Hi, an integrator wants an overhead gantry loader for small CNC lathes, about 30 a year, and they fit each one to a single customer's site. It takes blanks from a stocker on one side, loads the lathe through its roof, and leaves finished parts in a stocker on the other side. The lathe's front door has to stay free for set-up. With a one-minute cycle it should run an hour alone, so at least 60 parts waiting on each side. The chuck shouldn't wait more than 5 s from letting go of the old part to gripping the new one.

The lathe is 2,100 mm wide and 1,700 high, with the spindle axis 1,100 above the floor and a roof hatch 600 along the spindle by 400 across. Blanks are steel, 60 mm across and 50 long, turned to 58. Rate it for 3 kg a part, old and new together, because bigger ones may follow. The chuck opens 1 mm all round, and the blank must end up hard against its stop. If they replace the lathe, the spindle may sit up to 300 mm nearer the operator, and nobody wants to drill new anchors.

The site gives us 7 m by 3 m, 4.6 m of height, a floor good for 1,800 kg in all but up to 8 mm out of level, coolant mist, air at 6 bar and 220 V. The lathe is bolted down first, so the loader must still shift at least 3 mm either way across the spindle once it's anchored. Nothing may drop if power or air fails, and where people load and unload, moving gaps must be safe for a hand to ISO 13854. Aim for 40,000 euros in parts and labour, without the control cabinet, which the integrator supplies.

---

**Getting over the lathe and out to both sides**

1. *Gantry, not a floor robot.* A robot in front blocks the door, and with nests 2.5 m to either side it would also need a floor track. A beam overhead leaves the front free.

2. *Columns beside the lathe, stockers under the overhangs.* Columns 2,800 mm apart leave 2,350 between their feet for the 2,100 mm lathe. I estimate the moving mass at 140 kg: carriage 50, ram and head 60, arm 18, wrist 6, parts 6. That is 1,373 N. A 200 x 200 x 8 steel box (I = 3.6 x 10^7 mm4) sags FL³/48EI = 0.08 mm at mid-span. Columns at the beam's ends would double the span and make that 0.66 mm, just where the chuck needs accuracy. Outward 45-degree braces support the overhangs.

3. *Closed box, not an I-beam.* With the ram forward, about 90 kg hangs 0.6 m before the beam: 530 N m of twist. The box (J about 5.7 x 10^7 mm4) lets the hand move about 0.11 mm at spindle height. A 200 mm wide-flange beam has about a hundredth of that J, and would give several millimetres.

4. *Three axes.* Two would do for one lathe, but a replacement may sit 300 mm further forward. A cross ram with 450 mm of travel puts the wrist 320 to 770 mm before the beam's centre. The spindle lies at 340, so 430 mm remain.

5. *A plain arm, not a telescopic one.* The 1,600 mm arm has 1,160 mm of stroke and reaches 1,040 mm above the floor. Raised, its hoses top out at 4.1 m, within the 4.6 m, so a telescope would buy nothing.

**Moving 140 kg quickly and stopping it**

6. *Rack and pinion.* A 32 mm ball screw 5.3 m long whips at roughly 150 rpm, and would need 3,000 rpm at 40 mm lead for 2 m/s. Module 2 helical racks have no such limit.

7. *One drive for all axes, for cost and spares.* A 750 W servo (2.4 N m rated, 7.2 peak) turns a 5:1 planetary gearbox at 94% efficiency.
   - X and Y, 30 teeth, radius 31.8 mm: 354 N rated, 1,063 peak.
   - Z, 20 teeth, radius 21.2 mm: 532 N rated, 1,595 peak, against 294 N of weight.
   - Top speeds: X 120, Y 60, Z 80 m/min.

8. *Size 20 rails throughout.* On X the 530 N m acts across rails 164 mm apart: 3.2 kN over two blocks, plus a quarter of the weight, is about 2 kN a block against 17.8 kN rated. The X rails lie on the outer faces of seats that are welded on top of the beam and then milled.

9. *Ends of travel.* A switch slows X to 250 mm/s, 392 mm before the buffer. That asks 5 m/s², or 703 N, within peak force. Polyurethane buffers take the rest.

**Changing parts in five seconds**

10. *Two grippers on a swivel tilted 45 degrees.* A single gripper must visit both stockers while the chuck waits: about 8.6 m of X travel, over 4.3 s even at full speed, before any vertical stroke. The tilted swivel swaps a downward gripper for one facing the chuck. With only one 3 kg part aboard it needs 3 x 9.81 x 0.707 x 0.09 = 1.9 N m of its 4.6.

11. *A sprung star on the loading gripper.* Picking a blank presses the star in by 5 mm; when the jaws open in the chuck, it pushes the blank onto its stop.

12. *A slim wrist.* With a 50 mm blank the hand is about 225 mm long and 130 across, so it passes the hatch.

**Storing an hour of work cheaply**

13. *Slat conveyors with nine nests a row.* Infeed rows from the operator's loading place to the pick hold 8 x 9 = 72 parts; the outfeed holds 99.

14. *An air cylinder, lever and freewheel, not two more servo drives.* This follows the cost aim. Two 60-degree strokes move one row, and a tapered pin locks the shaft after each. A loaded run of 250 kg at friction 0.2 asks 490 N x 0.073 m = 36 N m; the cylinder's weaker direction gives 415 N x 0.139 m = 58.

**Fitting a fixed lathe and an uneven floor**

15. Slotted beam pads give 4 mm either way, and the brace slots follow. M16 screws push the beam forward only, so it starts at the rear of its travel. Levelling screws lower each foot by up to 10 mm or raise it by 14.

**When power or air fails**

16. The Z brake holds 4 N m; the load asks 294 N x 0.0212 m / 5 = 1.25. Check plates trap air in the swivel, which would otherwise be free to swing a lone part down, and in both grippers, where springs back it up.

**Making 30 a year**

- Frame: S235 tube and laser-cut plate, welded. No castings, because 30 a year will not repay patterns.
- Beam: stress-relieved, then all rail and rack seats milled in one clamping.
- Carriage, head, brackets, wrist: 6061 milled from the solid, to keep moving mass down.
- Arm: 6063 extrusion with thick walls under rail and rack, then milled.
- Fingers: 42CrMo4, milled and hardened.
- Guards, trays, cover: laser-cut sheet, folded where needed, coated.
- Ram and arm stops: sawn bright flat. Bolt sleeves, end washers, cylinder posts: turned. Stocker shafts: C45, ground.
- Bought: drives, rails, racks, grippers, swivel, valves, chains, bearings, sensors, pendant.

**Lines**

Cables and air rise in a duct behind the right column, run along behind the beam, and pass an energy chain on each axis. Hoses go down inside the arm. The head's electronics sit in a sealed box against the mist.

**Assembly and service**

1. Anchor and level the columns, lift on the beam, bolt the braces.
2. Fit rails, blocks and racks, then the carriage with the X drive, the trays and the duct.
3. Slide in the ram, then add its rear stop and the Y drive.
4. Bolt on head and arm, then the Z drive. On each axis a jack screw sets the pinion's mesh as the drive goes on.
5. Add wrist, chains and cover; the cover hangs by two lips while its screws are out.
6. Place the stockers, align to the spindle, test the stop circuit, teach.

Before service on the grippers or the swivel, the trapped air is bled by hand.

**Check against the brief**

- Lathe and hatch: met. The hand takes 225 x 130 mm of the 600 x 400 hatch, and an 80 mm part travels 307 mm above the roof.
- Site: met. 6.2 x 2.6 m of the 7 x 3, including the X chain at its furthest; 4.1 m high; drives for 220 V, cylinders for 6 bar.
- Coolant mist: to be tested. The rail blocks have wipers, but the rails have no bellows.
- Mass: to be tested. About 1,400 kg by estimate, and 171 blanks of 1.1 kg add 190, against 1,800; weigh the first one. With 3 kg parts, 171 would make it 1,913, which is too much, and even 60 a side make 1,760, before larger grippers, light curtains and the swivel's brake. So the frame must lose weight, or the site must confirm a stronger floor, before release for such parts.
- 60 parts a side: met, 72 and 99.
- One-minute cycle: met. With the furthest nests, X takes about 13 s, six Z strokes 7 and the change at the chuck the 5 allowed: 25 of 60.
- Chuck wait of 5 s: to be tested. Two 100 mm moves at 2.5 m/s² take 0.4 s each and the swing 0.6 s; jaws and chuck add to that.
- 1 mm round the blank: to be tested. Gearbox play (0.05 mm) and tooth play (0.12) give 0.17 on Y; arm and swivel add to it.
- Blank against its stop: to be tested.
- 3 kg a part: missed on grip; drives, brake and swivel carry it. Wet, at friction 0.1, 580 N holds 58 N, while weight plus the star's estimated 28 N already ask 57, which leaves nothing for acceleration. Larger grippers must hold such a part through the hardest stop with a factor of two, and at rest by their springs alone. Over 80 mm across they would meet, so the block between them must grow too; their size has to be worked out, then tested wet, and their weight and reach checked on swivel and Z brake. Nests take parts up to 62 x 80 mm, 1.9 kg; heavier ones need other slats and fingers.
- Replacement lathe: met, over 400 mm before the limit switch, against 300.
- Alignment and floor: met, 4 mm either way against 3; for the floor's 8 mm, columns 10 mm down and 14 up, stocker legs 9 up.
- Nothing drops: missed. The arm is held, and so is the swivel while its check plate keeps the air in. Grip and swivel are to be tested with the air off, because a slow leak would let a lone part swing down. Only that air resists its 1.9 N m, so the swivel needs a spring-applied brake. The springs alone will not hold a wet 3 kg part if the trapped air leaks.
- Hand gaps: missed in part. At the loading ends the slats clear the end plate by 101 mm at full chain take-up, against 100. A welded frame can vary by more than that 1 mm, so the end plate must move out or the take-up stop sooner. Both rear guards' lower edges stand 1,230 mm above the floor, so a 50 mm blank passes 133 mm under them and an 80 mm part 103; edges 100 mm lower would leave the blank only 33. On the infeed a light beam bars the index for anything over 81 mm tall. But an arm can reach the gripper, less than 350 mm behind either edge, so each stocker's open end also needs a light curtain, far enough out to stop the gripper in time. That distance has to be worked out from the gripper's measured stopping time.
- Cost: not costed. Bought parts, making and assembly, with the larger grippers, light curtains and the swivel's brake, have to be added up against the 40,000 euros before release.

Trade-offs I accept: about half the nests of each row lie in the 250 mm/s zone. The 30 mm stocker shafts are stressed to only about 32 MPa at their keyseats with 700 N a sprocket (doubled for the notch, 64 against roughly 250 for C45 in rotating bending), but bow an estimated 1.5 mm.

The model below still has the small grippers and only 1 mm to spare at the end plates, and it lacks the light curtains and the swivel's brake. I won't release it until all four are put right.

design.py (build123d, millimetres) builds the pieces and their assembly, and ends with product, the parts list, where each made piece names the folder of its shop programs. Its other words: bodies: what moves as one, the first standing still; joins: how the copies of a body hold; joints: a tree, each at 0 in the pose drawn; stops: copies that meet at the end of a range; loops: pins that close a linkage; couples: gears, screws, belts and cables; springs: their two ends; cables: drawn only; order: each copy with the way it comes from, and how far; show: about six seconds of the product at work; stands: false if it is held, hung or bolted down; mounted: what a wall, door or bench holds; prop: only held or worked on; yearly: how many are made in a year; spec: the ratings, loads, sizes and flows of such a product; drives: what moves each axis; tools: tool points with their payload. Part 1 of 6:

FILE: design.py
"""Overhead gantry lathe loader.

A carriage (X) runs on a box beam, a ram (Y) slides across it, and an arm (Z) carries a swivel
with two three-jaw grippers. A slat stocker stands under each overhang.
x runs along the beam from mid-span, y from the beam's centre to the rear, z up from the floor.
"""

import math
from itertools import product as combinations

from build123d import *


UP, DOWN, RIGHT, LEFT, BACK, FRONT = (0, 0, 1), (0, 0, -1), (1, 0, 0), (-1, 0, 0), (0, 1, 0), (0, -1, 0)

# Metric screws: ISO 261 pitches, ISO 273 holes, ISO 4762, 7380 and 4017 heads, ISO 4032 nuts, ISO 7089 washers
# All screws on what moves, and on rails, racks, stops and slats, are set with medium thread locker.
PITCH = {3: 0.5, 4: 0.7, 5: 0.8, 6: 1, 8: 1.25, 10: 1.5, 12: 1.75, 16: 2, 20: 2.5}
TAP_DRILL = {3: 2.5, 4: 3.3, 5: 4.2, 6: 5, 8: 6.8, 10: 8.5, 12: 10.2, 16: 14, 20: 17.5}
CLEARANCE = {3: 3.4, 4: 4.5, 5: 5.5, 6: 6.6, 8: 9, 10: 11, 12: 13.5, 16: 17.5, 20: 24}
COUNTERBORE = {4: 8, 5: 10, 6: 11, 8: 15}
CAP_HEAD = {3: (5.5, 2.5), 4: (7, 3), 5: (8.5, 4), 6: (10, 5), 8: (13, 6), 10: (16, 8), 12: (18, 10)}
BUTTON_HEAD = {4: (7.6, 2.2, 2.5), 5: (9.5, 2.75, 3), 6: (10.5, 3.3, 4)}
HEX_HEAD = {6: (10, 4), 10: (16, 6.4), 16: (24, 10), 20: (30, 12.5)}
NUT = {5: (8, 4.7), 6: (10, 5.2), 10: (16, 8.4), 12: (18, 10.8), 16: (24, 14.8), 20: (30, 18)}
THIN_NUT = {6: (10, 3), 12: (18, 6), 20: (30, 10)}
WASHER = {8: (8.4, 16, 1.6), 10: (10.5, 20, 2), 12: (13, 24, 2.5), 16: (17, 30, 3), 20: (21, 37, 3)}
DOWEL_D, DOWEL_L, DOWEL_IN, DOWEL_PRESS = 6, 20, 10, 5.97
DIAMOND_D, DIAMOND_LAND, DIAMOND_FLANK, DIAMOND_NECK_D, DIAMOND_NECK_L = 5.99, 1, 30, 5, 1  # g6 in a 6 H7 hole
CLINCH_HOLE, RIVET_NUT_HOLE = 8.7, 9  # both M6
O_RING_BORE, O_RING_CORD, O_RING_SEAT = 7, 1.5, 1.2  # squeezed 20%
KEYS = {22: (6, 6, 20, 3.5, 2.8), 30: (8, 7, 22, 4, 3.3)}  # DIN 6885 A, by shaft: width, height, length, depth in the shaft and in the hub
LEAD_IN = 0.5

# Beam
TUBE, TUBE_WALL = 200, 8
BEAM_Z, BEAM_ENDS = 2350, (-2790, 2990)
BEAM_TOP = BEAM_Z + TUBE
CAP_T, CAP_H, CAP_HOLE, CAP_HOLE_Z = 10, 245, 90, 110
TAB_T, TAB_W, TAB_H, TAB_Y, TAB_SCREW_Y, TAB_SCREW_Z = 12, 100, 112, -11, 30, 25
BIG_BUFFER, SMALL_BUFFER, BUFFER_STUD = (30, 30, 8), (25, 20, 6), 10  # diameter, height, thread
PAD_L, PAD_W, PAD_T, PAD_BOLT_X, PAD_BOLT_Y, PAD_TRAVEL = 480, 300, 20, 195, 121, 8
PAD_WINDOW, COLUMN_WINDOW = (300, 130, 20), (150, 150, 20)  # in the plates, where the tubes cover them

# Columns and braces
COLUMN_X = 1400
FOOT, FOOT_T, FOOT_Z, ANCHOR_PITCH, ANCHOR_H, LEVEL_Y = 450, 25, 20, 370, 80, 115
LEVEL_PAD_D, LEVEL_PAD_T, LEVEL_PAD_EDGE = 70, 10, 3
COLUMN_Z, COLUMN_TOP = FOOT_Z + FOOT_T, BEAM_Z - 2 * PAD_T
GUSSET_T, FOOT_GUSSET, HEAD_GUSSET, HEAD_GUSSET_Y = 10, (110, 180), (130, 80), 75
HEAD_REAR, PUSH_LUG_W, PUSH_LUG_H = 220, 60, 60
SLEEVE_D, SLEEVE_L = 32, 100
PORT_Z, PORT_D, PORT_COVER_D = 2135, 50, 90
BRACE, BRACE_WALL, BRACE_REACH = 80, 4, 516
BRACE_PLATE_L, BRACE_PLATE_W, BRACE_PLATE_T, BRACE_SCREW_X, BRACE_SCREW_Y = 230, 150, 12, 88, 58
BRACE_PLUG_D = 22
BRACE_L = (BRACE_REACH - BRACE_PLATE_T) * math.sqrt(2)

# Size 20 profile rail and square block
RAIL_W, RAIL_H, RAIL_WAIST, RAIL_PITCH, RAIL_GRIP = 20, 17.5, 14.6, 60, 9
BLOCK_H, BLOCK_W, BLOCK_L, BLOCK_STEEL_L, BLOCK_GAP, BLOCK_SCREW_X, BLOCK_SCREW_Y, BLOCK_THREAD = 30, 44, 77.5, 50.5, 4.6, 18, 16, 6
X_RAIL_L, Y_RAIL_L, Z_RAIL_L = 2880, 780, 1580
SHOULDER, SHOULDER_W, RAIL_PLAY = 3, 6, 1

# Module 2 helical rack and pinions
MODULE, HELIX, PRESSURE_ANGLE, TOOTH_PITCH, BACKLASH = 2, 19.528, 20, 20 / 3, 0.12
RACK, RACK_PITCH_LINE, RACK_HOLE_PITCH, RACK_HOLE_Y, RACK_GRIP = 24, 22, 125, 8, 17
LONG_RACK, SHORT_RACK, Z_RACK_L, X_RACKS = 1000, 500, 1680, 5
BIG_TEETH, SMALL_TEETH, PINION_W, PINION_HUB_D, PINION_HUB_L = 30, 20, 26, 36, 18
BIG_R, SMALL_R = (teeth * TOOTH_PITCH / math.tau for teeth in (BIG_TEETH, SMALL_TEETH))
SLANT = math.tan(math.radians(HELIX))
FLANK = math.tan(math.radians(PRESSURE_ANGLE)) / math.cos(math.radians(HELIX))

# Seats on the beam, butted in four lengths and milled as one after welding
SEAT_START, SEAT_L, SEATS, END_SEAT_L = 2980, 1500, 3, 1260
SEAT_Y, FRONT_SEAT, REAR_SEAT = 84, (20, 40), (25, 60)
X_RAIL_Y, X_RAIL_Z = 82, BEAM_TOP + 30  # the blocks pass over the seats' fillet welds
X_RACK_Y, X_RACK_Z = 78, BEAM_TOP + REAR_SEAT[1] - SHOULDER

# Drive, the same on X, Y and Z: z from the drive plate's underside toward the motor, x away from the rack
DRIVE_PLATE_W, DRIVE_PLATE_L, DRIVE_PLATE_T, DRIVE_SLOT_X, DRIVE_SLOT_Y, DRIVE_SLOT_TRAVEL = 110, 152, 12, (-12, 38), 66, 8
JACK_X, JACK_Y, JACK_BLOCK, JACK_BLOCK_L, JACK_SCREW_Y = 73, 22, 16, 44, 14
GEARBOX_FLANGE, GEARBOX_FLANGE_T, GEARBOX_PILOT, GEARBOX_PCD, GEARBOX_D, GEARBOX_L = 90, 12, 80, 100, 86, 80
GEARBOX_SHAFT, GEARBOX_SHAFT_L, GEARBOX_SHOULDER, GEARBOX_KEY_Z, ADAPTER_L, RATIO = 22, 60, 17, -30, 45, 5
OUTPUT_BEARING, OUTPUT_BEARING_Z = (30, 55, 17), (0, 20)  # bore, outside, width
MOTOR, MOTOR_FLANGE_T, MOTOR_PILOT, MOTOR_PCD, MOTOR_L, MOTOR_SHAFT, MOTOR_SHAFT_L = 110, 14, 95, 130, 190, 19, 40
MOTOR_BORE, MOTOR_BEARING, MOTOR_BEARING_Z = 92, (20, 47, 14), (2, 174)
ENCODER_D, ENCODER_L = 84, 45
HUB_SCREW = (15, 7, -19)
PLUG_X, PLUG_REACH, POWER_PLUG, ENCODER_PLUG = 75, 36, (18, 160, 24), (-14, 212, 18)  # plugs: y, z, diameter
MOTOR_RATED, MOTOR_PEAK, EFFICIENCY = 2.4, 7.2, 0.94
MESH_DEPTH = GEARBOX_SHOULDER + PINION_HUB_L + PINION_W / 2 - DRIVE_PLATE_T
END_WASHER_D, END_WASHER_T = 36, 4
FELT_AXLE_D, FELT_AXLE_L, FELT_STUD_L, FELT_HEAD_D, FELT_HEAD_T, FELT_FLATS, OIL_BORE = 12, 30, 21, 18, 5, 14, 4.2
FELT_STUD, FELT_PLAY, RELIEF_D, RELIEF_W, OIL_HOLE, OIL_FITTING_H = 10, 0.1, 7.8, 3.15, 2, 16.7

# Carriage
CARRIAGE_X, CARRIAGE_Y, CARRIAGE_Z, CARRIAGE_T, CARRIAGE_CORNER = (190, 745), (-200, 300), 2635, 20, 45
DECK = CARRIAGE_Z + CARRIAGE_T
BRACKET_X, BRACKET_W, BRACKET_T, BRACKET_H = (245, 645), 110, 20, 107
RIB_T, RIB_TOP, RIB_TOE, BRACKET_SCREW_X, RIB_SCREW_Y, BRACKET_DOWEL_X = 16, 83, 24, 38, 55, 18
RIB_HOLES = ((38, -42, 22), (30, -70, 11))  # y, z, diameter
X_DRIVE_X, X_FELT_X = 660, 562
X_DRIVE_Y, X_FELT_Y = (X_RACK_Y - RACK_PITCH_LINE - r for r in (BIG_R, SMALL_R))
X_SWITCH_X, X_SWITCH_Y, DOG_H, DOG_T, DOG_WEB_Y, DOG_SCREW_X, DOG_SCREW_Y = (345, 725), -48, 50, 3, -31, 170, -11
SENSOR_D, SENSOR_L, SENSOR_PITCH, SENSOR_GAP, SENSOR_HOLE = 12, 60, 1, 2, 12.5
DOG_L = X_SWITCH_X[1] - X_SWITCH_X[0] + 2 * SENSOR_D
X_RANGE = (BEAM_ENDS[0] + TAB_T + BIG_BUFFER[1] - CARRIAGE_X[0], BEAM_ENDS[1] - TAB_T - BIG_BUFFER[1] - CARRIAGE_X[1])
LUBRICATOR, LUBRICATOR_SCREW_X, SENSOR_BOX, SENSOR_BOX_SCREW_Y = (600, 215), 38, (722, 170), 18

# Ram
Y_RANGE = (-200, 250)
Y_RAIL_X, Y_BLOCK_Y, RISER_H, RISER_L = (390, 470), (-150, 70), 40, 300
RAM_X, RISER_Y, RAM_Z = sum(Y_RAIL_X) / 2, sum(Y_BLOCK_Y) / 2, DECK + RISER_H + BLOCK_H
RISER_SCREW_Y, RISER_DOWEL_Y, RAIL_ACCESS_Y = 40, 15, 140
Y_SWITCH_Y, Y_SWITCH_Z = (110, 68, -68, -110), 28  # the outer ones slow the ram, the inner ones stop it
RAM_W, RAM_H, RAM_WALL, RAM_Y, RAM_L, RAM_CAP_T = 100, 150, 4, -483, 830, 4
RAM_BASE_X, RAM_BASE_T, RACK_SHOULDER_W = (-62, 108), 12, 20  # the base ends behind the rack's roots, clear of the pinion's tips
Y_RAIL_START, Y_RACK_START, Y_RACK_X, Y_DRIVE_Y = -440, -385, 520, -113
Y_DRIVE_X, Y_DRIVE_Z = Y_RACK_X + RACK_PITCH_LINE + BIG_R, RAM_Z - RACK / 2 + MESH_DEPTH
STAND_X, STAND_ROOM_X, STAND_ROOM_W, STAND_ROOM_R, STAND_H = (-24, 83), 44, 108, 12, Y_DRIVE_Z - DECK
FLANGE_W, FLANGE_H, FLANGE_T, FLANGE_SCREW_X, FLANGE_SCREW_Z, FLANGE_DOWEL_Z = 164, 168, 12, 68, (35, 128), 82
CABLE_HOLE_X, CABLE_HOLE_Z, CABLE_HOLE_D, RAM_INLET_Y, SWITCH_INLET_Y, SWITCH_INLET_D = 452, 2817, 44, 201, -430, 11
STOP_W, POST_L, POST_H, POST_BUFFER_Z, LUG_L, LUG_H, STOP_SCREW_Y = 30, 70, 60, 46, 44, 44, 12
STOP_REACH = POST_L / 2 + SMALL_BUFFER[1] + LUG_L / 2
Y_LUG_Y = (RISER_Y - STOP_REACH - Y_RANGE[1], RISER_Y + STOP_REACH - Y_RANGE[0])

# Head plate and cover
HEAD_X, HEAD_Z, HEAD_T = (220, 560), (2598, 3058), 20
HEAD_BACK = RAM_Y - FLANGE_T
HEAD_FACE = HEAD_BACK - HEAD_T
COVER_T, COVER_Z, COVER_DEPTH, COVER_SCREW_Z = 1.5, (2595, 3060), 304, (2655, 3000)
COVER_SETBACK, COVER_SCREW_Y = 8, HEAD_FACE + 6  # the sides stop short, to clear the ram of the brake
COVER_NOTCH_X, COVER_NOTCH_H, COVER_OPENING_X, COVER_OPENING_DEPTH = (345, 455), 15, (285, 425), 162
COVER_LIP_W, COVER_LIP_H, COVER_LIP_INSET, COVER_PLAY, COVER_REST, COVER_REST_Z = 50, 15, 8, 0.5, (20, 40, 3), 2800
VALVE_X, VALVE_Z, VALVE_SCREW_Y, CHECK_PLATE_T = 520, 2690, 73, 15
BOARD_X, BOARD_Z, BOARD_W, BOARD_L, BOARD_T, BOARD_HOLE_X, BOARD_HOLE_Y, BOARD_LIFT = 512, 2925, 90, 80, 1.6, 40, 22, 8
IO_BOX, IO_BOX_H, IO_LID_H, IO_BOX_WALL, IO_BOX_SCREW_X, IO_LID_SCREW = (120, 90, 6), 62, 18, 3, 68, (53, 38)
IO_ENTRY, IO_ENTRY_Z, HEAD_BOX_X = (46, 18, 4), 46, 245

# Arm
Z_RANGE = (-1020, 140)
ARM_X, ARM_W, ARM_D, ARM_Z, ARM_L, ARM_WALL, ARM_SEAT_WALL, ARM_GROOVE_X = 370, 70, 50, 2335, 1600, 5, 10, (-28, -14)  # top
ARM_Y = HEAD_FACE - BLOCK_H - ARM_D / 2
Z_RAIL_X, Z_RAIL_START, Z_RACK_X, Z_RACK_START, Z_BLOCK_Z = -17, 20, 12, 0, (2640, 2855)
Z_SHOULDER_X = ARM_X + Z_RAIL_X + BLOCK_W / 2
Z_DRIVE_X, Z_DRIVE_Z, Z_FELT_Z = ARM_X + Z_RACK_X + RACK_PITCH_LINE + SMALL_R, 2972, 2690
Z_POST_X, Z_POST_Z, Z_LUG_Y = 314, 2816, 5
Z_LUG_Z = (Z_POST_Z - STOP_REACH - Z_RANGE[1], Z_POST_Z + STOP_REACH - Z_RANGE[0])
Z_SWITCH_Z = [Z_POST_Z + z for z in (-110, -STOP_REACH, 68, 110)]  # slow on the way up, arm up, lower limit, slow on the way down
HOSE_SLOT_X, HOSE_SLOT_Z, HOSE_SLOT_W, HOSE_SLOT_L = 8, 2460, 38, 80
ARM_CAVITY = ((ARM_SEAT_WALL - ARM_W / 2, ARM_W / 2 - ARM_WALL), (ARM_WALL - ARM_D / 2, ARM_D / 2 - ARM_SEAT_WALL))
TONGUE_L, TONGUE_PLAY, TONGUE_SCREW_X, TONGUE_SCREW_Z, TONGUE_DOWEL_Z = 55, 0.2, (-7, 18), (12, 43), (8, 47)

# Wrist: origin where the swivel's axis meets those of both grippers
WRIST_OFFSET, WRIST_Z, SWIVEL_TILT = 25, 2060, 45
GRIPPER_SEAT, BLOCK_BACK, BLOCK_CORNER, BLOCK_BOLT_Y, SPIGOT_D, SPIGOT_H = 40, 8, 14, 14, 12, 3
SWIVEL_W, SWIVEL_L, SWIVEL_Z, SWIVEL_SCREW_Y, SWIVEL_SCREW_Z = 70, 96, (23, 67), 17, (33, 57)
SWIVEL_FLANGE_D, SWIVEL_FLANGE_T, SWIVEL_SHAFT_D, SWIVEL_PORT_Y, SWIVEL_PORT_Z = 60, 14, 24, (-33, -42), (32, 45, 58)
GRIPPER_D, GRIPPER_H, GRIPPER_SCREW_R, GRIPPER_PORT_X, GRIPPER_PORT_Y, AIR_WAY = 76, 43, 28, 14, 12, 4.5
SWIVEL_DOWEL, BLOCK_DOWEL = (-SWIVEL_W / 2, 18, sum(SWIVEL_Z) / 2), (22, 0, BLOCK_BACK)
JAW_R, JAW_W, JAW_Z, JAW_FOOT_W, JAW_FOOT_H, JAW_SCREW_R, JAW_STROKE = (10, 36), 12, (31, 45), 18, 5, (14.5, 23.5), 6
JAW_RESERVE = 1.5  # stroke that is left when the fingers meet the blank
PISTON_D, PISTON_Z, WEDGE_T, WEDGE_PIN_D, WEDGE_PIN = 44, (4, 11), 4, 4, (12, 21)
FINGER_T, FINGER_H, FINGER_FOOT, FINGER_PAD = 9, 40, 7, 23
PUSHER_PIN_R, PUSHER_LIFT, STAR_T, STAR_R, STAR_ARM_W, NOSE_D, NOSE_H, SPRING_D, SPRING_WIRE = 18, 14, 2, 23, 9, 16, 9, 6, 0.6
PUSHER_STOP_D, PUSHER_STOP_H, PUSHER_STROKE, PUSHER_COCK = 10, 4, 6, 5  # a gripped blank holds the star in by the last
SPRING_FITTED = PUSHER_LIFT - PUSHER_COCK
BLANK_D, BLANK_H, PART_D = 60, 50, 58  # as sawn, and as turned
WRIST_BOX_X, WRIST_BOX_Z = -19, 2172

# Energy chains: height, inner width, bend radius and outer width
BIG_CHAIN, SMALL_CHAIN = (64, 94, 100, 118), (24, 52, 75, 70)
CHAIN_END_L, CHAIN_END_W, CHAIN_END_T, CHAIN_SCREW_X, CHAIN_SCREW_Y = 40, 96, 5, 10, 42
X_CHAIN_Y, X_CHAIN_FIXED, X_CHAIN_BEND, X_CHAIN_MOVING = 240, -460, -1610, 140
Y_CHAIN_X, Y_CHAIN_FIXED, Y_CHAIN_BEND, Y_CHAIN_MOVING = 245, 150, -15, 125
Z_CHAIN_FIXED, Z_CHAIN_BEND, Z_CHAIN_MOVING = 3008, 2860, 3880
TRAY_START, TRAY_L, TRAY_W, TRAY_H, TRAY_T, TRAY_FLOOR = -3120, 1800, 126, 40, 2, 2520
TRAY_ARM_X, TRAY_ARM_W, TRAY_ARM_T, TRAY_ARM_DROP, TRAY_SCREW_Z = (400, 1050, 1700), 80, 5, 100, (2435, 2475)
X_SHELF_Z, X_SHELF_T = TRAY_FLOOR + 2 * BIG_CHAIN[2], 5
Y_SHELF_Z, SHELF_T, X_SHELF_SCREW_X, Y_SHELF_SCREW_Z, SHELF_SCREW_PITCH = DECK + 2 * SMALL_CHAIN[2], 3, 216, 2775, 30
Z_CHAIN_Y = HEAD_BACK - COVER_DEPTH + SMALL_CHAIN[0] / 2
SPACER_H, SPACER_EAR_T = ARM_Y - ARM_D / 2 - (Z_CHAIN_Y + 2 * SMALL_CHAIN[2] + SMALL_CHAIN[0] / 2), 7
DUCT_W, DUCT_D, DUCT_T, DUCT_FLANGE, DUCT_Z, DUCT_SCREW_Z = 124, 150, 2, 22, (260, 2300), (320, 960, 1600, 2200)
DUCT_LID_SCREW_X, EARTH_Z = 44, 320
DUCT_HOLE = 7  # ISO 273 coarse for M6, for the long rows of threads in the column
DUCT_Y, DUCT_WINDOW_Z, CONNECTOR_Z, AIR_UNIT_Z, AIR_UNIT_SCREW = (TUBE + DUCT_D) / 2, 2130, 400, 650, 17
DUCT_WINDOW, CONNECTOR_CUTOUT, CONNECTOR_INSERT, CONNECTOR_SCREW_X, CONNECTOR_SCREW_Y = (110, 50, 10), (96, 28), 12, 55, 14
DUMP_X, DUMP_SCREW_Y, DUMP_PORTS, PORT_REACH = 45, 30, ((10, 16), (-12, 12), (55, 10)), 6  # y and diameter of two outlets and the coil's socket

# Cables and hoses: diameters, bend radius in diameters, and their spacing side by side
POWER_CABLE, ENCODER_CABLE, IO_CABLE, LEAD, AIR_MAIN, HOSE, BEND, LANE, HOSE_LANE = 9, 6, 8, 4, 10, 6, 4, 10, 7
X_CHAIN_LINES = (AIR_MAIN, IO_CABLE, POWER_CABLE, ENCODER_CABLE, POWER_CABLE, ENCODER_CABLE, ENCODER_CABLE, POWER_CABLE, ENCODER_CABLE)
DECK_LINES_Z, SENSOR_PORT_Y = DECK + SMALL_CHAIN[0] / 2, (-24, -8, 8, 24)
BOARD_HEADERS = {"io": (-7, -32), "switches": (29, -5), "valves": (-22, 32), "wrist": (18, 32)}
BOARD_LINES = (IO_CABLE, ENCODER_CABLE, 5, HOSE)

# Earth terminal, as sold
RING_TERMINAL_HOLE = 8.4  # hole in the ring
RING_TERMINAL_B = 15  # ring's outer diameter
RING_TERMINAL_T = 1  # ring thickness
RING_TERMINAL_F = 13.7  # from the stud's axis to the sleeve
RING_TERMINAL_H = 13.5  # sleeve length
RING_TERMINAL_BARREL = 5.6  # barrel's outer diameter; its bore is BARREL - 2 T
RING_TERMINAL_BARRELL = 6.2  # barrel length
RING_TERMINAL_SLEEVE = 6.7  # sleeve diameter before crimping

# Rivet nut, as sold
RIVET_NUT_D = 6  # thread
RIVET_NUT_BODY = 8.9  # body diameter
RIVET_NUT_HEAD = 9.9  # head diameter
RIVET_NUT_HT = 0.6  # head thickness
RIVET_NUT_L = 14.5  # whole length before setting
RIVET_NUT_TL = 6.5  # threaded length, at the far end
RIVET_NUT_NECK = 7.2  # bore of the thin-walled neck

# Toggle latch, as sold
TOGGLE_LATCH_L = 110  # length shut, from the lever's tail to the bail's end
TOGGLE_LATCH_W = 36  # width over the bail
TOGGLE_LATCH_T = 2  # sheet thickness
TOGGLE_LATCH_XB = 40  # bail's outer end, from the lever's pivot
TOGGLE_LATCH_BAIL_T = 4  # bail's section, across; the wire's diameter
TOGGLE_LATCH_BAIL_H = 4  # bail's section, upright; the same as BAIL_T for a wire
TOGGLE_LATCH_ZP = 12.4  # lever's pivot above the base's back
TOGGLE_LATCH_ZB = 9.2  # middle of the bail above the base's back
TOGGLE_LATCH_RP = 9.8  # lever's height above its pivot
TOGGLE_LATCH_E = 10  # bail's pivot behind the lever's pivot
TOGGLE_LATCH_PIN = 5  # rivet diameter
TOGGLE_LATCH_BL = 62  # base's tail, from the lever's pivot
TOGGLE_LATCH_HX = [-15, -54]  # screw holes, from the lever's pivot
TOGGLE_LATCH_HOLE = 5.5  # screw hole
TOGGLE_LATCH_LOCK = 0  # padlock hole in the base's tongue; 0 for none

# Its catch plate, as sold
TOGGLE_CATCH_PLATE_W = 36  # width
TOGGLE_CATCH_PLATE_T = 2  # sheet thickness
TOGGLE_CATCH_PLATE_LONG = 22.15  # length over all
TOGGLE_CATCH_PLATE_HOOK = 19  # hook's width; goes inside the bail
TOGGLE_CATCH_PLATE_ZB = 9.2  # middle of the bail above the back
TOGGLE_CATCH_PLATE_BAR = 4  # wire that the hook takes
TOGGLE_CATCH_PLATE_HX = 13  # screw holes behind the bearing line
TOGGLE_CATCH_PLATE_PITCH = 22  # between the two screw holes
TOGGLE_CATCH_PLATE_HOLE = 5.5  # screw hole

# Stockers: origin on the floor under the guard's centre
GUARD_W, GUARD_D, GUARD_Z, REAR_GUARD_Z, GUARD_T, GUARD_R, GUARD_RETURN = 1280, 750, (985, 1515), 1230, 2, 30, 100
SLOT_L, SLOT_W, SLOT_PITCH, SLOTS, SLOT_ROWS, SLOT_TOP, SLOT_ROW_PITCH = 90, 20, 138, 9, 5, 1477, 69
GUARD_SCREW_Y, GUARD_SCREW_Z, GUARD_FOOT_Y, GUARD_FOOT_Z = 300, (1260, 1470), (-230, 0, 230), 1020
RIB, RIB_WALL, LONG_RIB, SHORT_RIB, END_RIB_Z = 20, 2, 1150, 540, 960  # tubes behind the guards and panels
SPARE_HOLE_X, SPARE_HOLE_Z = (195, 348, 435), (1100, 1120)
GUARD_X, SIDE_GUARD_D = GUARD_W / 2 - 2 * GUARD_T, GUARD_D - 2 * (GUARD_R + 5)
SIDE_T, SIDE_Z, LIP_Z, FRAME_REAR = 4, (720, 1050), 1003, 1945
TIE_BAR_D, TIE_BAR_Y, TIE_BAR_Z, SIDE_SLOT_Y, SIDE_SLOT = 16, (-172, 1860), 740, -291, (36, 9)
TIE_HOLE_Y, TIE_HOLE_D = (250, 600, 950, 1300, 1650), 7
LEG, LEG_WALL, LEG_Z, LEG_PLUG_T, LOW_RAIL_Z, CROSS_TUBE_Y = 50, 2, (70, 980), 12, 275, (80, 740, 1570)
LEG_ANCHOR_Y, LEG_ANCHOR_H = 50, 90
LEG_X, LEG_Y = GUARD_X - 5 - LEG / 2, ((LEG - GUARD_D) / 2 + RIVET_NUT_HT, FRAME_REAR - LEG / 2 - RIVET_NUT_HT)
SIDE_X = LEG_X - LEG / 2 - SIDE_T
PANEL_Z, PANEL_H, PANEL_RETURN, PANEL_SCREW_Z = (295, 640), 342, 25, (125, 272)
END_PLATE_T, END_PLATE_Z, END_RETURN, END_RETURN_HOLE_Z, LINES_Z, LOOM_Z = 2, (690, 1195), 90, 833, 765, SIDE_Z[0] - 12
END_SENSOR, END_SENSOR_SIZE, END_SENSOR_SCREW_X = (330, 1170), (32, 32, 16), 10
STATION_Z, STATION_W, STATION_H, STATION_SCREW_X, STATION_GLAND = 1060, 68, 53, 24, 12
LINK, ROLLER_D, LINK_H, CHAIN_INNER, CHAIN_OUTER, SPROCKET_TEETH, RUN_LINKS, SLAT_LINKS = 12.7, 8.51, 11.8, 7.75, 14.5, 36, 150, 12  # ISO 606 08B-1
SPROCKET_R, LOOP_LINKS, ROW_PITCH = LINK / 2 / math.sin(math.pi / SPROCKET_TEETH), 2 * RUN_LINKS + SPROCKET_TEETH, SLAT_LINKS * LINK
CHAIN_X, SLAT_LIFT, SLAT_SCREW_OFFSET, CHAIN_GUIDE, CHAIN_GUIDE_Y = 495, 8.9, 12.7, (6, 40), (-110, 1614)
SHAFT_D, SHAFT_Z, HEAD_SHAFT_Y, SHAFT_HOLE, TAKE_UP = 30, 940, -200, 45, 20
TAIL_SHAFT_Y = HEAD_SHAFT_Y + RUN_LINKS * LINK  # at full take-up the slats pass the end plate by the 100 that ISO 13854 asks for a hand
GUIDE_Z = SHAFT_Z + SPROCKET_R - ROLLER_D / 2
CROSS_TUBE_Z = GUIDE_Z - CHAIN_GUIDE[1] - LEG / 2
SPROCKET_HUB_D, SPROCKET_HUB_L, SPROCKET_KEY_Z, SPROCKET_GRUB_Z = 56, 28, 12, 20
CHEEK_T, CHEEK_H, CHEEK_GAP = 2, 130, 9  # the nip guards end inside the link plates, so that rivet heads and connecting link pass
BEARING_FLANGE, BEARING_FLANGE_T, BEARING_BOLT, BEARING_RIM, BEARING_GRUB_Z, BEARING_W = 108, 14, 41.5, 39.7, 35.2, 40.2  # UCF206
SHAFT_SPACER_D, SHAFT_SPACER_WALL, SHAFT_SPACER_L, FREEWHEEL_D, FREEWHEEL_RACE, FREEWHEEL_W = 38, 3.6, 20, 62, 42, 27
FREEWHEEL_X = SIDE_X + SIDE_T + BEARING_W + SHAFT_SPACER_L  # clamped through the spacer against the bearing's inner ring
SHAFT_ENDS = (-624, FREEWHEEL_X + FREEWHEEL_W - 0.7)
DISC_X, DISC_D, DISC_T, DISC_THREAD, LOCK_R, LOCK_SLOT = -564, 190, 15, 16, 75, (16, 12.2)
LOCK_NOSE, LOCK_PITCH, LOCK_PIN_D, LOCK_TIP, LOCK_BORE, LOCK_STROKE, LOCK_BODY = 20, 1.5, 12, (6, 8), 25, 20, (32, 52)
LOCK_NOSE_L = SIDE_T + THIN_NUT[LOCK_NOSE][1]
KEY_X = (SPROCKET_KEY_Z - CHAIN_X, SPROCKET_KEY_Z + CHAIN_X, DISC_X + DISC_T / 2, FREEWHEEL_X + FREEWHEEL_W / 2 - 1)
LEVER_X, LEVER_T, LEVER_L, LEVER_HUB_D, LEVER_EYE_D, LEVER_HOLE, LEVER_ANGLE = 647, 15, 160, 106, 40, (100, 14), 30
CYLINDER_L, CYLINDER_STROKE, CYLINDER_CAP, PIVOT_D, PIVOT_L = 360, 160, 47, 10, 16  # ISO 15552, bore 32
PIN_Y, PIN_Z = HEAD_SHAFT_Y + LEVER_L * math.sin(math.radians(LEVER_ANGLE)), SHAFT_Z - LEVER_L * math.cos(math.radians(LEVER_ANGLE))
PIVOT_POST_D, PIVOT_POST_L = 38, LEVER_X + LEVER_T - SIDE_X - SIDE_T
SLAT_L, SLAT_W, SLAT_H, SLAT_T, SILL_H, NESTS, NEST_PITCH, NEST_W, NEST_LEAD_IN = 1040, 44, 45, 2, 25, 9, 90, 48, 5
# A nest takes a part of up to 62 in diameter and 80 high, which is 2 kg of steel.
ROW_Y = [HEAD_SHAFT_Y + k * LINK for k in range(SLAT_LINKS // 2, RUN_LINKS + 1, SLAT_LINKS)]
SLAT_SWITCH_X, SLAT_SWITCH_Y, SWITCH_TAB_W, SWITCH_TAB_T = 400, CROSS_TUBE_Y[0] - ROW_Y[1], 40, 5
ROW_BEAM_Z, HIGH_BEAM_Z, BEAM_REACH = 1078, REAR_GUARD_Z - 102, 30
# Light beams across all nine nests: at the loading place, at the last row before the slats tip, and on the infeed for what stands too high to leave a hand its 100 under the guard
BEAMS = {"infeed": ((ROW_Y[8], ROW_BEAM_Z), (ROW_Y[0], ROW_BEAM_Z), (ROW_Y[4], HIGH_BEAM_Z)), "outfeed": ((ROW_Y[8], ROW_BEAM_Z), (ROW_Y[-1], ROW_BEAM_Z))}
EYE_X, EYE_W, EYE_T, EYE_FOOT, EYE_SCREW_X, EYE_SCREW_Y = SIDE_X + 2 * SIDE_T, 46, 3, 37, 27, 14  # brackets of the light beams
REFLECTOR, REFLECTOR_SCREW = (46, 20, 5), 17
INFEED, OUTFEED = (2152, -550, 0), (-2152, -550 - ROW_PITCH, 0)
BIN_Y, BIN_W, BIN_D, BIN_Z, BIN_SCREW_Y, BIN_SCREW_Z = -82, 290, 385, 1170, 100, (1250, 1470)
BIN_H, LID_SKIRT, LID_PLAY, LID_INSET = GUARD_Z[1] - BIN_Z, 33, 2, 5
BIN_RIM = BIN_H - LID_SKIRT - LID_PLAY
DROP_HOLE_D, DROP_HOLE_Y = 100, 70
SAMPLE_D, SAMPLE_Z, SAMPLE_H, SAMPLE_T = 307, 1370, 165, 1.5
HOLDER, HOLDER_AT, HOLDER_SLOT, HOLDER_SCREW = (30, 110, 25), (244, 65), (40, 10, 20), 42
LATCH_DROP, LATCH_REACH, LATCH_TRAVEL = 59, TOGGLE_LATCH_XB - TOGGLE_LATCH_BAIL_T, 3
HOOK_X, HOOK_Z, HOOK_W, HOOK_T, HOOK_DROP, HOOK_REACH, HOOK_SCREW_X = -483, 1443, 50, 4, 52, 64, 14
PENDANT_W, PENDANT_H, PENDANT_T, PENDANT_GRIP, PENDANT_GAP, PENDANT_CORD_X = 320, 240, 70, 16, 10, 102
SCREEN_W, SCREEN_H, SCREEN_Y, SCREEN_Z, SCREEN_ROOM, SCREEN_BED = 181, 117, -8, (67, 69), 1.5, 1.5
BUTTON_X, BUTTON_Y, STOP_BUTTON = 128, (20, -40), (122, 84)


# ---------------------------------------------------------------- places and features

def both(half, centre=0):
    return centre - half, centre + half


def grid(xs, ys, zs):
    """All points with these coordinates; each is one number or several."""
    return list(combinations(*(v if isinstance(v, (tuple, list)) else (v,) for v in (xs, ys, zs))))


def row(length, pitch, start=0):
    """As many stations as the length takes, centred on it."""
    count = round(length / pitch)
    return [start + length / 2 + (k - (count - 1) / 2) * pitch for k in range(count)]


def lanes(count, pitch=LANE):
    return row(count * pitch, pitch, -count * pitch / 2)


def ring(radius, count, first, z):
    turns = (math.radians(first + 360 * k / count) for k in range(count))
    return [(radius * math.cos(a), radius * math.sin(a), z) for a in turns]


def at(point, way=UP, x=None):
    """A place whose z axis points that way."""
    return Location(Plane(origin=point, z_dir=way, x_dir=x))


def spot(place, point):
    return tuple((place * Pos(*point)).position)


def heading(place, way):
    return tuple(Vector(spot(place, way)) - place.position)


def block(xs, ys, zs, mode=Mode.ADD):
    with Locations((sum(xs) / 2, sum(ys) / 2, sum(zs) / 2)):
        Box(*(abs(b - a) for a, b in (xs, ys, zs)), mode=mode)


def boss(way, points, d, height, mode=Mode.ADD):
    with Locations(*(at(p, way) for p in points)):
        Cylinder(d / 2, height, align=(Align.CENTER, Align.CENTER, Align.MIN), mode=mode)


def drill(way, points, d, depth):
    """Holes in a face that looks that way."""
    boss(-Vector(way), points, d, depth, Mode.SUBTRACT)


def clear(way, points, m, depth, sink=0):
    drill(way, points, CLEARANCE[m], depth)
    if sink:
        drill(way, points, COUNTERBORE[m], sink)


def tap_through(way, points, m, depth):
    drill(way, points, m, depth)


def tap(way, points, m, depth):
    """Blind threads, drilled three pitches deeper."""
    drill(way, points, TAP_DRILL[m], depth + 3 * PITCH[m])
    drill(way, points, m, depth)


def prism(plane, corners, length, mode=Mode.ADD, radius=0):
    with BuildSketch(plane) as outline:
        Polygon(*corners, align=None)
        if radius:
            fillet(outline.vertices(), radius)
    extrude(outline.sketch, length, dir=plane.z_dir, mode=mode)


def turned(corners, mode=Mode.ADD):
    """A body of revolution about z, from its half section (r, z)."""
    with BuildSketch(Plane.XZ) as half:
        Polygon(*corners, align=None)
    revolve(half.sketch, Axis.Z, mode=mode)


def hexagon(flats, zs, mode=Mode.ADD):
    prism(Plane.XY.offset(zs[0]), [p[:2] for p in ring(flats / math.sqrt(3), 6, 0, 0)], zs[1] - zs[0], mode)


def slots(plane, centres, length, width, depth, angle=0):
    with BuildSketch(plane) as cut:
        with Locations(*centres):
            SlotOverall(length, width, rotation=angle)
    extrude(cut.sketch, -depth, mode=Mode.SUBTRACT)


def hollow_section(plane, w, h, wall, length):
    """Cold-formed tube to EN 10219."""
    with BuildSketch(plane) as section:
        RectangleRounded(w, h, 2 * wall)
        RectangleRounded(w - 2 * wall, h - 2 * wall, wall, mode=Mode.SUBTRACT)
    extrude(section.sketch, length)


def folded(plane, line, t, length, radius=None):
    """Sheet with square bends along its centre line; the inner radius is one thickness unless given."""
    points, radius = [Vector(p) for p in line], radius or t
    ways = [(b - a).normalized() for a, b in zip(points, points[1:])]
    lefts = [Vector(-w.Y, w.X) * t / 2 for w in ways]
    shifts = [lefts[0], *(a + b for a, b in zip(lefts, lefts[1:])), lefts[-1]]
    sides = {side: [p + s * side for p, s in zip(points, shifts)] for side in (1, -1)}
    with BuildSketch(plane) as section:
        Polygon(*sides[-1], *sides[1][::-1], align=None)
        for k, (a, b) in enumerate(zip(ways, ways[1:]), 1):
            for side in sides:
                inner = a.cross(b).Z * side > 0
                fillet(section.vertices().sort_by_distance(sides[side][k])[0], radius if inner else radius + t)
    extrude(section.sketch, length, dir=plane.z_dir)


def keyseat(d, z):
    width, _, length, depth, _ = KEYS[d]
    slots(Plane.YZ.offset(d / 2), [(0, z)], length, width, depth, 90)


def in_keyseat(d, z):
    return Pos(d / 2 - KEYS[d][3], 0, z)


def keyed_bore(d, zs):
    width, *_, depth = KEYS[d]
    drill(UP, [(0, 0, zs[1])], d, zs[1] - zs[0])
    block((0, d / 2 + depth), both(width / 2), zs, Mode.SUBTRACT)


def dowel_seat(way, points, d=DOWEL_PRESS):
    drill(way, points, d, DOWEL_IN + 2)


def bush_section(bore, d, length, edge=LEAD_IN):
    return [(bore / 2, 0), (d / 2 - edge, 0), (d / 2, edge), (d / 2, length - edge), (d / 2 - edge, length), (bore / 2, length)]


# Hole patterns that two pieces share
def block_holes(z):
    return grid(both(BLOCK_SCREW_X), both(BLOCK_SCREW_Y), z)


def pad_holes(z):
    return grid(both(PAD_BOLT_X), both(PAD_BOLT_Y), z)


def brace_holes(z):
    return grid(both(BRACE_SCREW_X), both(BRACE_SCREW_Y), z)


def duct_holes(y):
    return grid(both((DUCT_W + DUCT_FLANGE) / 2 + 2), TUBE / 2 + y, DUCT_SCREW_Z)


def duct_lid_holes(y):
    return grid(COLUMN_X + DUCT_LID_SCREW_X, TUBE / 2 + DUCT_D + y, DUCT_SCREW_Z)


def catch_holes(z):
    return grid(TOGGLE_CATCH_PLATE_HX, both(TOGGLE_CATCH_PLATE_PITCH / 2), z)


def bracket_holes(z):
    return grid(both(BRACKET_SCREW_X), BRACKET_T / 2, z) + [(0, RIB_SCREW_Y, z)]


def bracket_dowels(z):
    return grid(both(BRACKET_DOWEL_X), BRACKET_T / 2, z)


def clamp_holes(z):
    return grid(DRIVE_SLOT_X, both(DRIVE_SLOT_Y), z)


def jack_holes(z):
    return grid(JACK_X, both(JACK_SCREW_Y, JACK_Y), z)


def stop_holes(z):
    return grid(0, both(STOP_SCREW_Y), z)


def chain_holes(z):
    return grid(both(CHAIN_SCREW_X), both(CHAIN_SCREW_Y), z)


def connector_holes(z):
    return grid(both(CONNECTOR_SCREW_X), both(CONNECTOR_SCREW_Y), z)


def board_holes(z):
    return grid(both(BOARD_HOLE_X), both(BOARD_HOLE_Y), z)


def io_lid_holes(z):
    return grid(*map(both, IO_LID_SCREW), z)


def tongue_dowels(y):
    return grid(sum(TONGUE_SCREW_X) / 2, y, TONGUE_DOWEL_Z)


def gripper_dowel(z):
    return ring(GRIPPER_SCREW_R, 1, 60, z)


def bearing_holes(z):
    return grid(both(BEARING_BOLT), both(BEARING_BOLT), z)


def slat_holes(z):
    return grid(both(CHAIN_X + SLAT_SCREW_OFFSET), both(LINK / 2), z)


def attachment_holes(z):
    return grid(both(SLAT_SCREW_OFFSET), both(LINK / 2), z)


def under(places, points, origin=(0, 0, 0)):
    """A pattern at each of these places, measured from origin."""
    return [tuple(Vector(spot(place, p)) - Vector(origin)) for place in places for p in points]


def on_chain(links):
    """The place so many links round the stocker's chain from the top of the head sprocket: x across, z outward."""
    lower, along = divmod(links, LOOP_LINKS / 2)
    turn = max(along - RUN_LINKS, 0) * 360 / SPROCKET_TEETH + 180 * lower
    run = min(along, RUN_LINKS) * LINK
    return Pos(0, RUN_LINKS * LINK - run if lower else run, 0) * Rot(-turn, 0, 0) * Pos(0, 0, SPROCKET_R)


# Where the main units stand
BEAM_ORIGIN, CARRIAGE_ORIGIN, DUCT_ORIGIN = (0, 0, BEAM_Z), (0, 0, CARRIAGE_Z), (COLUMN_X, TUBE / 2, DUCT_Z[0])
RAM_ORIGIN, HEAD_ORIGIN, ARM_ORIGIN = (RAM_X, RAM_Y, RAM_Z), (0, HEAD_FACE, HEAD_Z[0]), (ARM_X, ARM_Y, ARM_Z)
HERE = [Location()]
COLUMNS = [Pos(-COLUMN_X, 0, 0), Pos(COLUMN_X, 0, 0)]
OUTWARD = [Rot(0, 0, 180), Rot(0, 0, 0)]
BRACE_ON_COLUMN = at((TUBE / 2, 0, BEAM_Z - BRACE_REACH), RIGHT, UP)
BRACE_ON_BEAM = at((TUBE / 2 + BRACE_REACH, 0, BEAM_Z), DOWN, RIGHT)
TRAYS = [Pos(TRAY_START + k * TRAY_L, 0, 0) for k in range(2)]
DOGS = [Pos(sum(X_SWITCH_X) / 2 + end, 0, BEAM_TOP) for end in X_RANGE]
BRACKETS = [Pos(x, side * (X_RAIL_Y + BLOCK_H), CARRIAGE_Z) * Rot(0, 0, 90 - 90 * side) for side in (-1, 1) for x in BRACKET_X]
RISERS = [Pos(x, RISER_Y, DECK) * Rot(0, 0, turn) for x, turn in zip(Y_RAIL_X, (0, 180))]
MASTER_BRACKETS = BRACKETS[:2]  # dowelled; the others are set to the rail within their screw holes
X_BLOCKS = [at((x, side * X_RAIL_Y, X_RAIL_Z), (0, side, 0), RIGHT) for side in (-1, 1) for x in BRACKET_X]
Y_BLOCKS = [at(p, DOWN, BACK) for p in grid(Y_RAIL_X, Y_BLOCK_Y, RAM_Z)]
Z_BLOCKS = [at(p, BACK, UP) for p in grid(ARM_X + Z_RAIL_X, HEAD_FACE - BLOCK_H, Z_BLOCK_Z)]
X_DRIVE = at((X_DRIVE_X, X_DRIVE_Y, DECK), UP, FRONT)
Y_DRIVE = at((Y_DRIVE_X, Y_DRIVE_Y, Y_DRIVE_Z), UP, RIGHT)
Z_DRIVE = at((Z_DRIVE_X, HEAD_BACK, Z_DRIVE_Z), BACK, RIGHT)
ON_DRIVE = Pos(0, 0, DRIVE_PLATE_T + GEARBOX_L + ADAPTER_L)
X_MOTOR, Y_MOTOR, Z_MOTOR = (drive * ON_DRIVE * Rot(0, 0, turn) for drive, turn in ((X_DRIVE, 180), (Y_DRIVE, -90), (Z_DRIVE, 180)))
Y_POST, Z_POST = Pos(RAM_X, RISER_Y, DECK), at((Z_POST_X, HEAD_FACE, Z_POST_Z), FRONT, RIGHT)
Y_LUGS = [at(p, DOWN, RIGHT) for p in grid(RAM_X, Y_LUG_Y, RAM_Z - SHOULDER)]
Z_LUGS = [at(p, LEFT, BACK) for p in grid(ARM_X - ARM_W / 2, ARM_Y + Z_LUG_Y, Z_LUG_Z)]
X_CHAIN_ENDS = [Pos(X_CHAIN_FIXED, X_CHAIN_Y, TRAY_FLOOR), Pos(X_CHAIN_MOVING, X_CHAIN_Y, X_SHELF_Z)]
Y_CHAIN_ENDS = [at((Y_CHAIN_X, Y_CHAIN_FIXED, DECK), UP, BACK), at((Y_CHAIN_X, Y_CHAIN_MOVING, Y_SHELF_Z), UP, BACK)]
SPACER = at((ARM_X, ARM_Y - ARM_D / 2, Z_CHAIN_MOVING), FRONT, UP)
Z_CHAIN_ENDS = [at((ARM_X, HEAD_BACK - COVER_DEPTH, Z_CHAIN_FIXED), BACK, UP), SPACER * Pos(0, 0, SPACER_H)]
VALVES = at((VALVE_X, HEAD_FACE, VALVE_Z), FRONT, RIGHT)
BOARD, HEAD_BOX = at((BOARD_X, HEAD_FACE, BOARD_Z), FRONT, DOWN), at((HEAD_BOX_X, HEAD_BACK, Z_POST_Z), BACK, LEFT)
WRIST = Pos(ARM_X + WRIST_OFFSET, ARM_Y, WRIST_Z)
TILT = Rot(0, SWIVEL_TILT, 0)
SWIVEL = WRIST * TILT
GRIPPER_SEATS = [at((0, 0, -GRIPPER_SEAT), DOWN, RIGHT), at((-GRIPPER_SEAT, 0, 0), LEFT, UP)]
WRIST_BOX = at((ARM_X + WRIST_BOX_X, ARM_Y - ARM_D / 2, WRIST_BOX_Z), FRONT, RIGHT)
BASE_CONNECTOR, AIR_UNIT = (at((COLUMN_X - DUCT_W / 2, DUCT_Y, z), LEFT, FRONT) for z in (CONNECTOR_Z, AIR_UNIT_Z))
DUMP_VALVE = AIR_UNIT * Pos(DUMP_X, 0, 0)
EARTH = at((COLUMN_X, TUBE / 2 + WASHER[8][2], EARTH_Z), BACK, UP)
LATCHES = [at((BIN_D / 2, way[1] * BIN_W / 2, BIN_H - LATCH_DROP), way, UP) for way in (FRONT, BACK)]
CATCHES = [latch * Pos(LATCH_REACH, 0, 0) for latch in LATCHES]
STOCKER_CONNECTOR = at((0, FRAME_REAR + END_PLATE_T, LINES_Z), BACK, RIGHT)
STATION, CALL_SENSOR = at((0, FRAME_REAR + END_PLATE_T, STATION_Z), BACK, RIGHT), at((END_SENSOR[0], FRAME_REAR, END_SENSOR[1]), FRONT, RIGHT)
SLAT_PLACES = [on_chain(k) * Pos(0, 0, SLAT_LIFT) for k in range(SLAT_LINKS // 2, LOOP_LINKS, SLAT_LINKS)]


# ---------------------------------------------------------------- beam, columns and braces

def make_beam_tube():
    with BuildPart() as beam:
        hollow_section(Plane.YZ.shift_origin((0, 0, TUBE / 2)).offset(BEAM_ENDS[0]), TUBE, TUBE, TUBE_WALL, BEAM_ENDS[1] - BEAM_ENDS[0])
        braces = [column * turn * BRACE_ON_BEAM for column, turn in zip(COLUMNS, OUTWARD)]
        clear(DOWN, under(braces, brace_holes(0), BEAM_ORIGIN), 12, TUBE_WALL)
        drill(DOWN, under(braces, [(0, 0, 0)], BEAM_ORIGIN), BRACE_PLUG_D, TUBE_WALL)
        tap_through(BACK, under(TRAYS, grid(TRAY_ARM_X, TUBE / 2, TRAY_SCREW_Z), BEAM_ORIGIN), 8, TUBE_WALL)
        tap_through(UP, under(DOGS, grid(both(DOG_SCREW_X), DOG_SCREW_Y, 0), BEAM_ORIGIN), 5, TUBE_WALL)
    return beam.part


def seat_bar(side, length, rack_length=0):
    """Bright flat with a rebate for the rail on its outer face; the rear one has another on top for the rack."""
    thick, high = REAR_SEAT if side > 0 else FRONT_SEAT
    rail_z, rack_z = X_RAIL_Z - BEAM_TOP, X_RACK_Z - BEAM_TOP
    with BuildPart() as seat:
        block((-length, 0), (side * (SEAT_Y - thick), side * SEAT_Y), (0, high))
        block((-length, 0), (side * X_RAIL_Y, side * SEAT_Y), (rail_z - RAIL_W / 2, high), Mode.SUBTRACT)
        tap((0, side, 0), grid(row(length, RAIL_PITCH, -length), side * X_RAIL_Y, rail_z), 5, 10)
        if rack_length:
            block((-length, 0), (0, X_RACK_Y), (rack_z, high), Mode.SUBTRACT)
            tap(UP, grid(row(rack_length, RACK_HOLE_PITCH, -rack_length), X_RACK_Y - RACK_HOLE_Y, rack_z), 6, 12)
    return seat.part


def make_front_seat():
    return seat_bar(-1, SEAT_L)


def make_front_end_seat():
    return seat_bar(-1, END_SEAT_L)


def make_rear_seat():
    return seat_bar(1, SEAT_L, SEAT_L)

def make_rear_end_seat():
    return seat_bar(1, END_SEAT_L, X_RACKS * LONG_RACK + SHORT_RACK - SEATS * SEAT_L)


def make_end_cap():
    with BuildPart() as cap:
        with BuildSketch():
            RectangleRounded(TUBE, CAP_H, 6, align=(Align.CENTER, Align.MIN))
        extrude(amount=CAP_T)
        drill(UP, [(0, CAP_HOLE_Z, CAP_T)], CAP_HOLE, CAP_T)
        tap_through(UP, grid(both(TAB_SCREW_Y, TAB_Y), TUBE + TAB_SCREW_Z, CAP_T), 10, CAP_T)
    return cap.part


def make_end_stop():
    with BuildPart() as tab:
        with BuildSketch():
            RectangleRounded(TAB_W, TAB_H, 4, align=(Align.CENTER, Align.MIN))
        extrude(amount=TAB_T)
        clear(UP, grid(both(TAB_SCREW_Y), TAB_SCREW_Z, TAB_T), 10, TAB_T)
        tap_through(UP, [(0, CARRIAGE_Z + CARRIAGE_T / 2 - BEAM_TOP, TAB_T)], BIG_BUFFER[2], TAB_T)
    return tab.part


def make_limit_dog():
    flange = 28
    line = [(DOG_SCREW_Y + 9, DOG_T / 2), (DOG_WEB_Y, DOG_T / 2), (DOG_WEB_Y, DOG_H - DOG_T / 2), (DOG_WEB_Y - flange, DOG_H - DOG_T / 2)]
    with BuildPart() as dog:
        folded(Plane.YZ.offset(-DOG_L / 2), line, DOG_T, DOG_L)
        clear(UP, grid(both(DOG_SCREW_X), DOG_SCREW_Y, DOG_T), 5, DOG_T)
    return dog.part


def make_beam_pad():
    with BuildPart() as pad:
        with BuildSketch():
            RectangleRounded(PAD_L, PAD_W, 6)
            RectangleRounded(*PAD_WINDOW, mode=Mode.SUBTRACT)
        extrude(amount=PAD_T)
        slots(Plane.XY.offset(PAD_T), pad_holes(0), CLEARANCE[16] + PAD_TRAVEL, CLEARANCE[16], PAD_T, 90)  # to line the beam up with the spindle
    return pad.part


def make_column_head():
    with BuildPart() as head:
        with BuildSketch():
            with Locations((0, -PAD_W / 2)):
                RectangleRounded(PAD_L, PAD_W / 2 + HEAD_REAR, 6, align=(Align.CENTER, Align.MIN))
            RectangleRounded(*COLUMN_WINDOW, mode=Mode.SUBTRACT)
        extrude(amount=PAD_T)
        clear(UP, pad_holes(PAD_T), 16, PAD_T)
    return head.part


def make_push_lug():
    with BuildPart() as lug:
        with BuildSketch():
            RectangleRounded(PUSH_LUG_W, PUSH_LUG_H, 6, align=(Align.CENTER, Align.MIN))
        extrude(amount=PAD_T)
        tap_through(UP, [(0, 1.5 * PAD_T, PAD_T)], 16, PAD_T)
    return lug.part


def column_tube():
    origin = (0, 0, COLUMN_Z)
    hollow_section(Plane.XY, TUBE, TUBE, TUBE_WALL, COLUMN_TOP - COLUMN_Z)
    drill(RIGHT, [(TUBE / 2, 0, PORT_Z - COLUMN_Z)], PORT_D, TUBE)
    clear(RIGHT, under([BRACE_ON_COLUMN], brace_holes(0), origin), 12, TUBE)  # through both walls
    drill(RIGHT, under([BRACE_ON_COLUMN], [(0, 0, 0)], origin), BRACE_PLUG_D, TUBE_WALL)


def make_left_column():
    with BuildPart() as column:
        column_tube()
    return column.part


def make_right_column():  # it carries the duct and the earth screw
    with BuildPart() as column:
        column_tube()
        tap_through(BACK, under(HERE, duct_holes(0), (0, 0, COLUMN_Z)), 6, TUBE_WALL)
        tap_through(BACK, [(0, TUBE / 2, EARTH_Z - COLUMN_Z)], 8, TUBE_WALL)
    return column.part


def make_foot_plate():
    with BuildPart() as foot:
        with BuildSketch():
            RectangleRounded(FOOT, FOOT, 15)
            RectangleRounded(*COLUMN_WINDOW, mode=Mode.SUBTRACT)
        extrude(amount=FOOT_T)
        clear(UP, grid(both(ANCHOR_PITCH / 2), both(ANCHOR_PITCH / 2), FOOT_T), 20, FOOT_T)
        tap_through(UP, grid(both(ANCHOR_PITCH / 2), both(LEVEL_Y), FOOT_T), 20, FOOT_T)
    return foot.part


def gusset(reach, rise):
    snipe = 12  # clears the weld round the column
    with BuildPart() as plate:
        prism(Plane.XY.offset(-GUSSET_T / 2), [(snipe, 0), (reach, 0), (reach, snipe), (snipe, rise), (0, rise), (0, snipe)], GUSSET_T)
    return plate.part


def make_foot_gusset():
    return gusset(*FOOT_GUSSET)


def make_head_gusset():
    return gusset(*HEAD_GUSSET)


def make_levelling_pad():
    with BuildPart() as pad:
        turned([(0, 0), (LEVEL_PAD_D / 2, 0), (LEVEL_PAD_D / 2, LEVEL_PAD_T), (0, LEVEL_PAD_T)])
        chamfer(pad.edges().sort_by(Axis.Z)[-1], LEVEL_PAD_EDGE)
    return pad.part


def make_bolt_sleeve():
    with BuildPart() as sleeve:
        turned(bush_section(CLEARANCE[16], SLEEVE_D, SLEEVE_L, 1))
    return sleeve.part


def make_brace_tube():
    half = BRACE_L / 2
    with BuildPart() as brace:
        hollow_section(Plane.YZ.offset(-half - BRACE), BRACE, BRACE, BRACE_WALL, BRACE_L + 2 * BRACE)
        mitres = [(-half - BRACE, -BRACE), (half + BRACE, -BRACE), (half - BRACE, BRACE), (BRACE - half, BRACE)]
        prism(Plane.XZ.offset(-BRACE), mitres, 2 * BRACE, Mode.INTERSECT)
    return brace.part


def make_brace_plate():
    with BuildPart() as plate:
        with BuildSketch():
            RectangleRounded(BRACE_PLATE_L, BRACE_PLATE_W, 6)
            Circle(9, mode=Mode.SUBTRACT)  # vents the tube
        extrude(amount=BRACE_PLATE_T)
        # The slots at the brace's two ends together follow the beam over the whole travel of its pads.
        slots(Plane.XY.offset(BRACE_PLATE_T), brace_holes(0), CLEARANCE[12] + PAD_TRAVEL / 2, CLEARANCE[12], BRACE_PLATE_T, 90)
    return plate.part


def make_nut_plate():  # plug-welded inside beam and column, whose walls are too thin for M12
    with BuildPart() as plate:
        with BuildSketch():
            RectangleRounded(BRACE_PLATE_L, BRACE_PLATE_W, 6)
        extrude(amount=BRACE_PLATE_T)
        tap_through(UP, brace_holes(BRACE_PLATE_T), 12, BRACE_PLATE_T)
    return plate.part


def make_chain_tray():
    half = (TRAY_W - TRAY_T) / 2
    with BuildPart() as tray:
        folded(Plane.YZ, [(-half, TRAY_H), (-half, -TRAY_T / 2), (half, -TRAY_T / 2), (half, TRAY_H)], TRAY_T, TRAY_L)
        clear(UP, under(X_CHAIN_ENDS[:1], chain_holes(0), (TRAY_START + TRAY_L, X_CHAIN_Y, TRAY_FLOOR)), 5, TRAY_T)
    return tray.part


def make_tray_arm():
    mid, origin = TRAY_ARM_T / 2, (0, 0, TRAY_FLOOR - TRAY_T)
    with BuildPart() as arm:
        folded(Plane.YZ.offset(-TRAY_ARM_W / 2), [(mid, -TRAY_ARM_DROP), (mid, -mid), (X_CHAIN_Y + (TRAY_W - TUBE) / 2, -mid)], TRAY_ARM_T, TRAY_ARM_W)
        clear(BACK, under(HERE, grid(0, TRAY_ARM_T, TRAY_SCREW_Z), origin), 8, TRAY_ARM_T)
    return arm.part


def duct_half(hand, ends):
    """A flange on the column and a wall, which runs on through these points."""
    wall, mid = hand * (DUCT_W - DUCT_T) / 2, DUCT_T / 2
    folded(Plane.XY, [(hand * (DUCT_W / 2 + DUCT_FLANGE), mid), (wall, mid), *ends], DUCT_T, DUCT_Z[1] - DUCT_Z[0])
    drill(FRONT, [p for p in under(COLUMNS[1:], duct_holes(0), DUCT_ORIGIN) if hand * p[0] > 0], DUCT_HOLE, DUCT_T)


def make_duct_lid():  # comes off with the cables in place
    rear = DUCT_D + DUCT_T / 2
    with BuildPart() as lid:
        duct_half(1, [((DUCT_W - DUCT_T) / 2, rear), (DUCT_LID_SCREW_X - 12, rear)])
        clear(BACK, under(HERE, duct_lid_holes(DUCT_T), DUCT_ORIGIN), 6, DUCT_T)
    return lid.part
